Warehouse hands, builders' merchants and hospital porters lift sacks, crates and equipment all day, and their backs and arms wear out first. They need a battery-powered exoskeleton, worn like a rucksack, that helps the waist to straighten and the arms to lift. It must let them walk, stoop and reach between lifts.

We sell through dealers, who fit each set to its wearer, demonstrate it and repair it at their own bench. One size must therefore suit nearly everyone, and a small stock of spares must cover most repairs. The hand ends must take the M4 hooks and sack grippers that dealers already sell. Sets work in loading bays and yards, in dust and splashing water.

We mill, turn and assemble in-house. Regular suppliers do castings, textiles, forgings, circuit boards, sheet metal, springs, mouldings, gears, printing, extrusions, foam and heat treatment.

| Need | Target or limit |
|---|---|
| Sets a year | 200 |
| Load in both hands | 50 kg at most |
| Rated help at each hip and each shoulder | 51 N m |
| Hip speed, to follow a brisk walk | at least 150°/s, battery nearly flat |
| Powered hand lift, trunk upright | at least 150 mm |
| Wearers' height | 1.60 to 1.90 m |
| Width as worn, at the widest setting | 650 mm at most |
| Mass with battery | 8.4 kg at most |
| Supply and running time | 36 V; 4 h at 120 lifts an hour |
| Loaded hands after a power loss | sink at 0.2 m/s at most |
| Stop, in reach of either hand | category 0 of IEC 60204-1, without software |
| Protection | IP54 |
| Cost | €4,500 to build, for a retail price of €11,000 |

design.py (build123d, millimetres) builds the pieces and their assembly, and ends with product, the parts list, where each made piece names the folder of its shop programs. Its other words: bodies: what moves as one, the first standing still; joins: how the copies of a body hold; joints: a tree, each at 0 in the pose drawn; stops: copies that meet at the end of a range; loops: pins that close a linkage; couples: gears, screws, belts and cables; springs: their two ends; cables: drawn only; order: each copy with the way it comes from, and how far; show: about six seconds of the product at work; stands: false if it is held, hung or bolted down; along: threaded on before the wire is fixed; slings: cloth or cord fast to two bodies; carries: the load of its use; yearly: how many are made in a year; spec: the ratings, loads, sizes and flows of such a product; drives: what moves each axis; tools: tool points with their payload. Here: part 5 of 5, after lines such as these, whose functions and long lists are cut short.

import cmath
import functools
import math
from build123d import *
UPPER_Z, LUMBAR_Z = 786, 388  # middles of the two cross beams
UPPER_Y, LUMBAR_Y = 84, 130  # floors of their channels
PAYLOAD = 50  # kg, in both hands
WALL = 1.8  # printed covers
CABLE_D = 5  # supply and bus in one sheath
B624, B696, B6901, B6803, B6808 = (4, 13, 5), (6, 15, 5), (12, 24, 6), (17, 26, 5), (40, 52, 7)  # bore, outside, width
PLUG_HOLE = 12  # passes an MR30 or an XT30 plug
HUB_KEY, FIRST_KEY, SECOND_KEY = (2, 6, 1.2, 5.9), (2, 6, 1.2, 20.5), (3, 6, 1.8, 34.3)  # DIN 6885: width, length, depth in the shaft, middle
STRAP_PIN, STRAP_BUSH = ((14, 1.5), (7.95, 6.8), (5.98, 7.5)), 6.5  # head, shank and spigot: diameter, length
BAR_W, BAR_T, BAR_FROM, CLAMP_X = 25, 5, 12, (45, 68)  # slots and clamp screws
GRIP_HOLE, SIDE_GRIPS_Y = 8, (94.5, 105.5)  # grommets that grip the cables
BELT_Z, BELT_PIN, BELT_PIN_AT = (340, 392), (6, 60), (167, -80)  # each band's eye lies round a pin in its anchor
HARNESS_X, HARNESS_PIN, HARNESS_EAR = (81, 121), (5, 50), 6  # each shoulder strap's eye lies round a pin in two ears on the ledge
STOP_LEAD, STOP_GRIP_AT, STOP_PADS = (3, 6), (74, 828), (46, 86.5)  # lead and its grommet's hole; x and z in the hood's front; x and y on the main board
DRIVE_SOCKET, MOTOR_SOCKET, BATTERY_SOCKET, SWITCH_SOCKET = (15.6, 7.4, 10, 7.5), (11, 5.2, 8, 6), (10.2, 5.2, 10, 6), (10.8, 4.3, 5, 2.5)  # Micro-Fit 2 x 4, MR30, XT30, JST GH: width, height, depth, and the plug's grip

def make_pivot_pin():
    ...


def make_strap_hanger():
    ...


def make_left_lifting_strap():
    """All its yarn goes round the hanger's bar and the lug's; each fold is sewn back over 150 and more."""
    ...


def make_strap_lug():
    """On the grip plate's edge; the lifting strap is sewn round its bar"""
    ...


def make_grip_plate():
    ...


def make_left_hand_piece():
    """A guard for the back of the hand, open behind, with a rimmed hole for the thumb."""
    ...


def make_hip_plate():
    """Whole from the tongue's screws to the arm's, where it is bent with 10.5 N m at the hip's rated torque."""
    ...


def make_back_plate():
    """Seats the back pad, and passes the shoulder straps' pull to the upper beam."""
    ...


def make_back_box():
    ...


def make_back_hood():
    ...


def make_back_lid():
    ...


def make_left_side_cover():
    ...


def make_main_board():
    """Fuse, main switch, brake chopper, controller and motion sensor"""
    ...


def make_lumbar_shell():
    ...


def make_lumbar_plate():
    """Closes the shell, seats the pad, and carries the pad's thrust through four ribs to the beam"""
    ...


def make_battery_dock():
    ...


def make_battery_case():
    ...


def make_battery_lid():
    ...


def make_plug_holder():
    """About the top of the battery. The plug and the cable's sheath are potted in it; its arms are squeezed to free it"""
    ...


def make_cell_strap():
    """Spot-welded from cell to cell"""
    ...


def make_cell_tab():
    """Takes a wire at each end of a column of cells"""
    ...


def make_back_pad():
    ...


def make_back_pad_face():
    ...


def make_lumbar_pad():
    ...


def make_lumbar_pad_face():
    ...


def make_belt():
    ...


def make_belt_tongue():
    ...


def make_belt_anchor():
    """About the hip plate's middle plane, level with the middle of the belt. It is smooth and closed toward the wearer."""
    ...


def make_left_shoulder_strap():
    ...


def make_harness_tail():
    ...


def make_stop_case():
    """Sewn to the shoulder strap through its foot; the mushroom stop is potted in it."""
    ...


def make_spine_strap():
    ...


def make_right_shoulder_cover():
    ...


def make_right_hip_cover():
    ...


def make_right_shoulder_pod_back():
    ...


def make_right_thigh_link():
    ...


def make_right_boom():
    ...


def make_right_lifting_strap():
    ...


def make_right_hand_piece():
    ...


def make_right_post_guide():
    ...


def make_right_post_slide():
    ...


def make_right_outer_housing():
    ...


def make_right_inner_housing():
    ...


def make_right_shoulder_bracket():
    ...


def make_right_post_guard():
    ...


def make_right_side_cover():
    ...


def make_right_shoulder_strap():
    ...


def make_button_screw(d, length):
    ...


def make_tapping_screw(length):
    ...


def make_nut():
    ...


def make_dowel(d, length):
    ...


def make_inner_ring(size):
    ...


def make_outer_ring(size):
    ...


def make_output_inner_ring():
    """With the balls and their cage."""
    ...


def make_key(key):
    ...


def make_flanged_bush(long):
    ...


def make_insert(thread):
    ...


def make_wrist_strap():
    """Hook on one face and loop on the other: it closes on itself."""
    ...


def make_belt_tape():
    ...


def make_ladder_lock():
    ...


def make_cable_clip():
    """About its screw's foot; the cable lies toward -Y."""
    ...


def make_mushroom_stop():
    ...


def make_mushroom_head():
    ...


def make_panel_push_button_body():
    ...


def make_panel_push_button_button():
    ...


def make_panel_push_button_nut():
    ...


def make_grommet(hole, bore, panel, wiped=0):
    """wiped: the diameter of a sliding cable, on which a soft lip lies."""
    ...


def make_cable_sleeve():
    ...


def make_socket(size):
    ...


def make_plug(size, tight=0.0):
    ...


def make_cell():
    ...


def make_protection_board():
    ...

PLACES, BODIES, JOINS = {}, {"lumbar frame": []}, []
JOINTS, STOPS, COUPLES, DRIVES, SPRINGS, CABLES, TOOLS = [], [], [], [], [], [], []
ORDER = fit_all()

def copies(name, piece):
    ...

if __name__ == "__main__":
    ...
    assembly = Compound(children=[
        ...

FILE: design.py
        *copies("Cable sleeve", make_cable_sleeve()),  # Cable sleeve
        *copies("Hip plate", make_hip_plate()),  # Hip plate
        PLACES["Left lifting strap"][0] * make_left_lifting_strap(),  # Left lifting strap-1
        *copies("Grip plate", make_grip_plate()),  # Grip plate
        *copies("Strap lug", make_strap_lug()),  # Strap lug
        *copies("Wrist strap", make_wrist_strap()),  # Wrist strap
        *copies("Pivot pin", make_pivot_pin()),  # Pivot pin
        PLACES["Left hand piece"][0] * make_left_hand_piece(),  # Left hand piece-1
        *copies("Strap hanger", make_strap_hanger()),  # Strap hanger
        *copies("Strap bush", make_flanged_bush(STRAP_BUSH)),  # Strap bush
        *copies("Cable clip", make_cable_clip()),  # Cable clip
        PLACES["Left side cover"][0] * make_left_side_cover(),  # Left side cover-1
        *copies("Belt anchor", make_belt_anchor()),  # Belt anchor
        PLACES["Right post guide"][0] * make_right_post_guide(),  # Right post guide-1
        PLACES["Right post slide"][0] * make_right_post_slide(),  # Right post slide-1
        PLACES["Right hip cover"][0] * make_right_hip_cover(),  # Right hip cover-1
        PLACES["Right thigh link"][0] * make_right_thigh_link(),  # Right thigh link-1
        PLACES["Right shoulder pod back"][0] * make_right_shoulder_pod_back(),  # Right shoulder pod back-1
        PLACES["Right shoulder bracket"][0] * make_right_shoulder_bracket(),  # Right shoulder bracket-1
        PLACES["Right shoulder cover"][0] * make_right_shoulder_cover(),  # Right shoulder cover-1
        PLACES["Right boom"][0] * make_right_boom(),  # Right boom-1
        PLACES["Right outer housing"][0] * make_right_outer_housing(),  # Right outer housing-1
        PLACES["Right inner housing"][0] * make_right_inner_housing(),  # Right inner housing-1
        PLACES["Right post guard"][0] * make_right_post_guard(),  # Right post guard-1
        PLACES["Right lifting strap"][0] * make_right_lifting_strap(),  # Right lifting strap-1
        PLACES["Right hand piece"][0] * make_right_hand_piece(),  # Right hand piece-1
        PLACES["Right side cover"][0] * make_right_side_cover(),  # Right side cover-1
        PLACES["Lumbar shell"][0] * make_lumbar_shell(),  # Lumbar shell-1
        PLACES["Battery dock"][0] * make_battery_dock(),  # Battery dock-1
        PLACES["Back plate"][0] * make_back_plate(),  # Back plate-1
        PLACES["Back box"][0] * make_back_box(),  # Back box-1
        PLACES["Back hood"][0] * make_back_hood(),  # Back hood-1
        PLACES["Back lid"][0] * make_back_lid(),  # Back lid-1
        PLACES["Lumbar plate"][0] * make_lumbar_plate(),  # Lumbar plate-1
        PLACES["Main board"][0] * make_main_board(),  # Main board-1
        PLACES["Battery socket"][0] * make_socket(BATTERY_SOCKET),  # Battery socket-1
        PLACES["Battery plug"][0] * make_plug(BATTERY_SOCKET, 0.015),  # Battery plug-1
        PLACES["Battery outlet"][0] * make_plug(BATTERY_SOCKET, 0.015),  # Battery outlet-1
        PLACES["Battery lead plug"][0] * make_socket(BATTERY_SOCKET),  # Battery lead plug-1
        PLACES["Plug holder"][0] * make_plug_holder(),  # Plug holder-1
        PLACES["Back pad"][0] * make_back_pad(),  # Back pad-1
        PLACES["Back pad face"][0] * make_back_pad_face(),  # Back pad face-1
        PLACES["Lumbar pad"][0] * make_lumbar_pad(),  # Lumbar pad-1
        PLACES["Lumbar pad face"][0] * make_lumbar_pad_face(),  # Lumbar pad face-1

        PLACES["Power button"][0] * make_panel_push_button_body(),  # Power button-1
        PLACES["Power button key"][0] * make_panel_push_button_button(),  # Power button key-1
        PLACES["Belt tongue"][0] * make_belt_tongue(),  # Belt tongue-1
        PLACES["Belt"][0] * make_belt(),  # Belt-1
        PLACES["Belt tape"][0] * make_belt_tape(),  # Belt tape-1
        *copies("Harness tail", make_harness_tail()),  # Harness tail
        *copies("Ladder lock", make_ladder_lock()),  # Ladder lock
        PLACES["Left shoulder strap"][0] * make_left_shoulder_strap(),  # Left shoulder strap-1
        PLACES["Right shoulder strap"][0] * make_right_shoulder_strap(),  # Right shoulder strap-1
        PLACES["Spine strap"][0] * make_spine_strap(),  # Spine strap-1
        *copies("Cable grip", make_grommet(GRIP_HOLE, CABLE_D, WALL)),  # Cable grip
        PLACES["Cable guide"][0] * make_grommet(PLUG_HOLE, CABLE_D + 1.5, WALL, CABLE_D),  # Cable guide-1
        *copies("Stop lead grip", make_grommet(STOP_LEAD[1], STOP_LEAD[0], WALL)),  # Stop lead grip
        *copies("Stop case", make_stop_case()),  # Stop case
        *copies("Mushroom stop", make_mushroom_stop()),  # Mushroom stop
        *copies("Mushroom head", make_mushroom_head()),  # Mushroom head
        PLACES["Power button nut"][0] * make_panel_push_button_nut(),  # Power button nut-1
        PLACES["Battery case"][0] * make_battery_case(),  # Battery case-1
        *copies("Cell", make_cell()),  # Cell
        *copies("Cell tab", make_cell_tab()),  # Cell tab
        *copies("Cell strap", make_cell_strap()),  # Cell strap
        PLACES["Protection board"][0] * make_protection_board(),  # Protection board-1
        PLACES["Battery lid"][0] * make_battery_lid(),  # Battery lid-1
        *copies("Bearing 624 inner ring", make_inner_ring(B624)),  # Bearing 624 inner ring
        *copies("Bearing 624 outer ring", make_outer_ring(B624)),  # Bearing 624 outer ring
        *copies("Bearing 696 inner ring", make_inner_ring(B696)),  # Bearing 696 inner ring
        *copies("Bearing 696 outer ring", make_outer_ring(B696)),  # Bearing 696 outer ring
        *copies("Bearing 6803 inner ring", make_inner_ring(B6803)),  # Bearing 6803 inner ring
        *copies("Bearing 6803 outer ring", make_outer_ring(B6803)),  # Bearing 6803 outer ring
        *copies("Bearing 6808 inner ring", make_output_inner_ring()),  # Bearing 6808 inner ring
        *copies("Bearing 6808 outer ring", make_outer_ring(B6808)),  # Bearing 6808 outer ring
        *copies("Bearing 6901 inner ring", make_inner_ring(B6901)),  # Bearing 6901 inner ring
        *copies("Bearing 6901 outer ring", make_outer_ring(B6901)),  # Bearing 6901 outer ring
        *copies("Dowel 3 x 8", make_dowel(3, 8)),  # Dowel 3 x 8
        *copies("Dowel 3 x 12", make_dowel(3, 12)),  # Dowel 3 x 12
        *copies("Dowel 4 x 8", make_dowel(4, 8)),  # Dowel 4 x 8
        *copies("Dowel 4 x 10", make_dowel(4, 10)),  # Dowel 4 x 10
        *copies("Dowel 4 x 12", make_dowel(4, 12)),  # Dowel 4 x 12
        *copies("Dowel 4 x 26", make_dowel(4, 26)),  # Dowel 4 x 26
        *copies("Dowel 5 x 50", make_dowel(*HARNESS_PIN)),  # Dowel 5 x 50
        *copies("Dowel 6 x 60", make_dowel(*BELT_PIN)),  # Dowel 6 x 60
        *copies("Insert M3 x 6", make_insert(3)),  # Insert M3 x 6
        *copies("Insert M4 x 8", make_insert(4)),  # Insert M4 x 8
        *copies("Key 2 x 2 x 6", make_key(FIRST_KEY)),  # Key 2 x 2 x 6
        *copies("Key 3 x 3 x 6", make_key(SECOND_KEY)),  # Key 3 x 3 x 6
        *copies("Nut M4", make_nut()),  # Nut M4
        *copies("Screw M2.5 x 6", make_button_screw(2.5, 6)),  # Screw M2.5 x 6
        *copies("Screw M2.5 x 8", make_button_screw(2.5, 8)),  # Screw M2.5 x 8
        *copies("Screw M3 x 4", make_button_screw(3, 4)),  # Screw M3 x 4
        *copies("Screw M3 x 8", make_button_screw(3, 8)),  # Screw M3 x 8
        *copies("Screw M3 x 10", make_button_screw(3, 10)),  # Screw M3 x 10
        *copies("Screw M3 x 20", make_button_screw(3, 20)),  # Screw M3 x 20
        *copies("Screw M4 x 6", make_button_screw(4, 6)),  # Screw M4 x 6
        *copies("Screw M4 x 8", make_button_screw(4, 8)),  # Screw M4 x 8
        *copies("Screw M4 x 10", make_button_screw(4, 10)),  # Screw M4 x 10
        *copies("Screw M4 x 12", make_button_screw(4, 12)),  # Screw M4 x 12
        *copies("Screw M4 x 16", make_button_screw(4, 16)),  # Screw M4 x 16
        *copies("Screw M4 x 20", make_button_screw(4, 20)),  # Screw M4 x 20
        *copies("Screw M4 x 30", make_button_screw(4, 30)),  # Screw M4 x 30
        *copies("Screw M5 x 10", make_button_screw(5, 10)),  # Screw M5 x 10
        *copies("Screw M5 x 12", make_button_screw(5, 12)),  # Screw M5 x 12
        *copies("Tapping screw 2.9 x 9.5", make_tapping_screw(9.5)),  # Tapping screw 2.9 x 9.5
        *copies("Tapping screw 2.9 x 13", make_tapping_screw(13)),  # Tapping screw 2.9 x 13
        *copies("Tapping screw 2.9 x 22", make_tapping_screw(22)),  # Tapping screw 2.9 x 22
    ])

# ---------------------------------------------------------------- product
AL6061, AL7075, AL5052, GEAR_STEEL = "aluminium 6061-T6", "aluminium 7075-T6", "aluminium 5052-H32", "case-hardening steel 16MnCr5"
ANODISED, PAINTED, DYED, CLOTH = "#3c3c3f anodised aluminium", "#4a4a4d paint", "#2e2e30 plastic", "#4f4f51 fabric"


def made(material, finish, *names, **more):
    """A name with % stands for a left and a right piece."""
    names = [name.replace("%", hand) for name in names for hand in (("Left", "Right") if "%" in name else ("",))]
    return {name: {"folder": name.lower().replace(" ", "_"), "material": material, "finish": finish, **more} for name in names}


def bought(name, material, finish, grams, **more):
    return {"bought": name, "material": material, "finish": finish, "grams": grams, **more}


def standard_parts():
    """Screws, dowels and bearings, whose names hold their sizes."""
    families = {"Screw": "ISO7380", "Tapping": "TAPPING", "Dowel": "ISO2338", "Nut": "ISO4032", "Insert": "INSERT", "Bearing": "BEARING"}
    parts = {}
    for name in PLACES:
        family, *size = [word for word in name.split() if word not in ("screw", "inner", "outer", "ring")]
        if family in families:
            parts[name] = {"bought": f"{families[family]} {''.join(size)}", **({"finish": "zinc steel"} if family == "Screw" else {})}
    return parts


MOTOR_NAME, RING_BEARING = "frameless torque motor 60 x 10, bore 33, 0.5 N m, 1.4 N m peak, 36 V winding", "thin section bearing 40 x 52 x 7, radial, 3.4 kN"
LAYSHAFT_BEARING, TAIL_BEARING = "sealed full-complement ball bearing 12 x 24 x 6, 2 kN static", "sealed full-complement ball bearing 17 x 26 x 5, 2.2 kN static"
SWITCH_NAME, BUTTON_NAME = "sealed snap-in slide switch 26 x 8, IP67, potted leads, 2 poles, 3 positions with detents, 14 mm travel, 0.5 A", "sealed panel push button 12 mm, IP67, latching, flush, 2 A"
STOP_NAME = "sealed snap-in push button 10 mm, IP67, potted leads, latching, 1 break contact, 48 V 0.1 A"
MUSHROOM_NAME = "emergency-stop push button 16 mm, IP65, red mushroom head 30 mm, latching, turn to release, 1 gold-plated break contact"
SNAP_NAME = "spring clip with one domed 6 mm snap button, 7 high, for 17 mm tube"
PIECES = {
    **made(AL6061, ANODISED, "Gear case", "Gear lid", "Motor cap", "% shoulder bracket", "Post latch", "Strut socket", "Strut foot", "Cuff plate"),
    **made(AL7075, ANODISED, "% boom", "% post guide", "% post slide", "% thigh link", "Post", "Output shaft", "Cross beam", "Lumbar arm", "Shoulder bar", "Socket eye"),
    **made(AL7075, "aluminium", "Rotor hub"),
    **made("aluminium 6063-T6", "#505053 anodised aluminium", "Strut", "Inner strut"),
    **made(AL6061, ANODISED, "Rail cover", "Hip plate", "End plate", "Grip plate", "Strap lug", "Strap hanger"),
    **made(AL5052, ANODISED, "% post guard"),
    **made(GEAR_STEEL, "ground steel", "Rotor shaft", "First layshaft", "Second layshaft", "First wheel", "Second wheel", "Output wheel"),
    **made("stainless steel 303", "stainless steel", "Pivot pin", "Cuff pin"),
    **made("stainless steel 304", "stainless steel", "Latch spring"),
    **made("steel DC01", "bright steel", "Cell strap", "Cell tab"),  # nickel-plated strip
    **made("PA12", PAINTED, "% shoulder cover", "% hip cover", "% outer housing", "% inner housing", "% hand piece", "% shoulder pod back", "Hub cap", "Back box", "Back hood", "Back lid", "Battery case", "Battery lid", "Battery dock"),
    **made("PA12", DYED, "% side cover", "Back plate", "Lumbar plate", "Belt anchor", "Thigh shell", "Hip pod back", "Plug holder"),
    **made("rubber", "black rubber", "Bumper"),  # cast polyurethane sheet
    **made("ABS", "#4a4a4d plastic", "Lumbar shell"),
    **made("fabric", CLOTH, "% lifting strap", "% shoulder strap", "Spine strap", "Belt", "Belt tongue", "Harness tail", "Cuff band", "Back pad face", "Lumbar pad face"),  # polyester webbing and cloth
    **made("foam", CLOTH, "Back pad", "Lumbar pad"),
    **made("PA12", "yellow plastic", "Stop case"),
    **made("FR4", "green", "Driver board", "Main board"),
    **standard_parts(),
    "Stator stack": bought(MOTOR_NAME, "laminated silicon steel", "steel", 67.9),
    "Stator windings": bought(MOTOR_NAME, "copper, potted", "copper", 70),
    "Magnet ring": bought(MOTOR_NAME, "steel ring with neodymium magnets", "nickel", 53.6),
    "Bearing 6808 outer ring": bought(RING_BEARING, "bearing steel", "ground steel", 15.1),
    "Bearing 6808 inner ring": bought(RING_BEARING, "bearing steel", "ground steel", 16.8),
    "Bearing 6901 outer ring": bought(LAYSHAFT_BEARING, "bearing steel", "ground steel", 10),
    "Bearing 6901 inner ring": bought(LAYSHAFT_BEARING, "bearing steel", "ground steel", 4),
    "Bearing 6803 outer ring": bought(TAIL_BEARING, "bearing steel", "ground steel", 6.5),
    "Bearing 6803 inner ring": bought(TAIL_BEARING, "bearing steel", "ground steel", 3),
    "Shaft seal": bought("rotary shaft seal 40 x 47 x 4, type G, nbr", "rubber", "black rubber", 3),
    "Key 2 x 2 x 6": bought("parallel key DIN6885 A 2 x 2 x 6, steel C45", "steel C45", "bright steel", 0.18),
    "Key 3 x 3 x 6": bought("parallel key DIN6885 A 3 x 3 x 6, steel C45", "steel C45", "bright steel", 0.38),
    "Encoder magnet": {"bought": "MAGNET 4x3"},
    "Hinge pin": {"bought": "ISO2338 8x36"},
    "Hinge bush": bought("flanged plain bush 8 x 10 x 7.5, flange 15, plastic", "filled pa6 with solid lubricant", "dark grey plastic", 0.45),
    "Strap bush": bought("flanged plain bush 8 x 10 x 6.5, flange 15, oiled sintered bronze", "sintered bronze", "bronze", 2),
    "Cuff bush": bought("flanged plain bush 16 x 18 x 4, flange 24, plastic", "filled pa6 with solid lubricant", "dark grey plastic", 0.6),
    "Stop washer": bought("wide washer DIN 9021, 3.2 x 9 x 0.8", "mild steel", "blackened steel", 0.35),
    "Wrist strap": bought("back-to-back hook-and-loop strap 25 x 1.5, 300 long, 1 kN", "fabric", CLOTH, 5),
    "Cuff tongue": bought("hook tape on webbing 72 x 2, 200 long", "fabric", CLOTH, 12),
    "Belt tape": bought("sew-on hook tape 50 x 1.5, 250 long", "fabric", CLOTH, 6),
    "Ladder lock": bought("ladder lock buckle for 30 mm webbing, 1 kN", "acetal (POM)", "black plastic", 5),
    "Snap button clip": bought(SNAP_NAME, "spring steel", "blackened steel", 2.6, flexible=True),
    "Snap button": bought(SNAP_NAME, "spring steel", "blackened steel", 0.8),
    "Cable clip": bought("nylon P-clip for a 5 mm cable, band 10 x 1.2, M4", "PA6", "black plastic", 0.6),
    "Stop button": bought(STOP_NAME, "PA6", "black plastic", 1.5),
    "Stop button key": bought(STOP_NAME, "PA6", "dark grey plastic", 0.2),
    "Mushroom stop": bought(MUSHROOM_NAME, "PA6", "black plastic", 14),
    "Mushroom head": bought(MUSHROOM_NAME, "PA6", "#b8201c plastic", 6),
    "Stop lead grip": bought("split rubber grommet for a 6 mm hole, grips a 3 mm lead, 1.8 mm panel", "rubber", "black rubber", 0.2, flexible=True),
    "Mode switch": bought(SWITCH_NAME, "PA6", "black plastic", 2.5),
    "Mode switch knob": bought(SWITCH_NAME, "PA6", "dark grey plastic", 0.5),
    "Power button": bought(BUTTON_NAME, "stainless steel 304", "stainless steel", 5.0, threads=[{"male": True, "d": 12, "pitch": 0.75, "from": [0, 0, 0], "to": [0, 0, -12]}]),
    "Power button key": bought(BUTTON_NAME, "stainless steel 304", "stainless steel", 0.8),
    "Power button nut": bought(BUTTON_NAME, "nickel brass", "nickel", 1.1, threads=[{"male": False, "d": 12, "pitch": 0.75, "from": [0, 0, -2], "to": [0, 0, -5]}]),
    "Cable grip": bought("split rubber grommet for an 8 mm hole, grips a 5 mm cable, 1.8 mm panel", "rubber", "black rubber", 0.3, flexible=True),
    "Cable guide": bought("split grommet for a 12 mm hole, bore 6.5 with a soft wiper lip for a 5 mm cable, 1.8 mm panel", "rubber", "black rubber", 0.6, flexible=True),
    "Motor grommet": bought("split rubber grommet for a 12 mm hole, grips a 3.5 mm lead, 2.5 mm panel", "rubber", "black rubber", 0.8, flexible=True),
    "Cable sleeve": bought("rubber sleeve grommet for a 7 mm hole, grips a 5 mm cable, 6 long", "rubber", "black rubber", 0.2, flexible=True),
    "Drive socket": bought("Micro-Fit 3.0 header, 2 x 4, keyed, 8.5 A a pin", "PA6-GF30", "black plastic", 1.5),
    "Drive plug": bought("Micro-Fit 3.0 plug, 2 x 4, keyed, latching, 8.5 A a pin", "PA6", "black plastic", 1.4),
    "Switch socket": bought("JST GH header, 6 poles, side entry, keyed, 1 A", "PA6-GF30", "white plastic", 0.2),
    "Switch plug": bought("JST GH plug, 6 poles, keyed, latching, 1 A", "PA6", "white plastic", 0.1),
    "Motor socket": bought("MR30 board socket, 3 poles, keyed, 15 A", "PA6", "yellow plastic", 1),
    "Motor plug": bought("MR30 cable plug, 3 poles, keyed, 15 A", "PA6", "yellow plastic", 1),
    "Battery socket": bought("XT30PW-M board header, male, 2 poles, keyed, 30 A peak", "PA6", "black plastic", 1),
    "Battery plug": bought("XT30U-F cable plug, female, 2 poles, keyed, 30 A peak", "PA6", "black plastic", 1),
    "Battery outlet": bought("XT30U-F socket, female, sleeved contacts, 2 poles, keyed, 30 A peak", "PA6", "black plastic", 1),
    "Battery lead plug": bought("XT30U-M cable plug, male, 2 poles, keyed, 30 A peak", "PA6", "black plastic", 1),
    "Cell": bought("lithium-ion cell 18650, 3.6 V, 3 Ah, 20 A", "nickel-plated steel", "green plastic", 46),
    "Protection board": bought("lithium protection board 10S 36 V 25 A with fuse, balancer and thermistor", "FR4", "green", 8),
}


def pose(seconds, hips, booms, spread=0):
    """The straps hang plumb from the booms."""
    moves = [{f"{side} hip": hip, f"{side} shoulder": booms, f"{side} strap": -booms, f"{side} abduction": spread} for side, hip in zip(("left", "right"), hips)]
    return {"move": moves[0] | moves[1], "seconds": seconds}


product = {
    "name": "Waist and arm assist exoskeleton",
    "yearly": 200,
    "pieces": PIECES,
    "bodies": BODIES,
    "joins": JOINS,
    "joints": JOINTS,
    "stops": STOPS,
    "loops": [{"between": ["right shoulder frame", "upper back"], "type": "slot", "at": [-CLAMP_X[0], UPPER_Y + BAR_T / 2, UPPER_Z], "axis": [0, 1, 0], "along": [1, 0, 0]}],
    "couples": COUPLES,
    "slings": [["Belt-1", "left hip frame", "right hip frame"], ["Spine strap-1", "upper back", "lumbar frame"], ["Left shoulder strap-1", "upper back", "left hip frame"], ["Right shoulder strap-1", "upper back", "right hip frame"]],
    "springs": SPRINGS,
    "drives": DRIVES,
    "tools": TOOLS,
    # 36 V, 20 A: ten cells in series, protection board with fuse, thermistor and nine sense wires, XT30 cable up the spine, 20 A fuse, main switch (two SUD50P06) on the main board.
    #   The controller keeps the four drives' sum under 20 A. The battery is taken off to charge, through its own female socket; the cable's male plug latches to it.
    #   Stop: one loop of 11 to 17 mA runs from the fuse through the two mushroom heads on the shoulder straps, the power button and all four drives to the main board: the hip's knob, or the button under the shoulder pod.
    #   The controller reads the loop, and each drive's processor its shut-down line. After a stop the controller gives no torque until the loop is shut and both knobs have been seen in the middle. The drives have no holding brakes and no fans.
    #   Shut down or without supply, each shoulder's board closes its windings through a rectifier and 1.1 ohm: 25 kg sinks at 50 degrees a second onto the bumper. With a load the controller keeps the booms under 120 degrees a second.
    #   A bridge in the hips' switch plugs holds that circuit off, so that the wearer can walk without power.
    #   Brake chopper on the main board: from 45 V a comparator switches two 33 ohm wirewound resistors across the drives' side of the switch, 120 W for the second or two of a lowering that the battery can't take.
    # 36 V, 8 A peak to each driver board: one cable from the main board with two 1 mm2 cores, the CAN pair and the stop pair, Micro-Fit at both ends (two 8.5 A pins a pole).
    #   The shoulder cables pass the side covers; the hip cables go on down the posts. They are drawn in with their crimped contacts out of the plug's shell.
    # 12 V, 0.1 A (gate drivers) and 3.3 V, 0.2 A (controller, encoders, bus): step-down converters on each driver board. 3.3 V, 0.5 A on the main board: controller, motion sensor, bus.
    # Each motor: three half bridges on its driver board, 9 A peak, through a three-core lead and an MR30 plug.
    # Encoders: two AS5047D on each driver board, over the magnets of the rotor and of the output shaft. Mode switches: two twin leads (stop loop; mode and ground) with one JST GH plug to the hip's driver board. Stop buttons: two leads, likewise to the shoulder's.
    "cables": CABLES,
    "order": ORDER,
    "show": [
        pose(1.3, hips=(65, 65), booms=88),  # stoop, and lower the hands to the load
        pose(1.5, hips=(0, 0), booms=25),  # stand up and lift
        pose(0.7, hips=(30, -15), booms=25, spread=8),  # carry it, step by step
        pose(0.9, hips=(-15, 30), booms=25, spread=8),
        pose(0.9, hips=(25, 25), booms=75),  # set it down on a bench
        pose(0.8, hips=(0, 0), booms=0),
    ],
    "carries": [{"on": ["Grip plate-1", "Grip plate-2"], "newtons": round(PAYLOAD * 9.81)}],
    "stands": False,  # it is worn
    "spec": {"grams": 8400, "volts": 36, "run_hours": 4, "loads": [{"joint": f"left {axis}", "newton_metres": 51} for axis in ("hip", "shoulder")]},
}
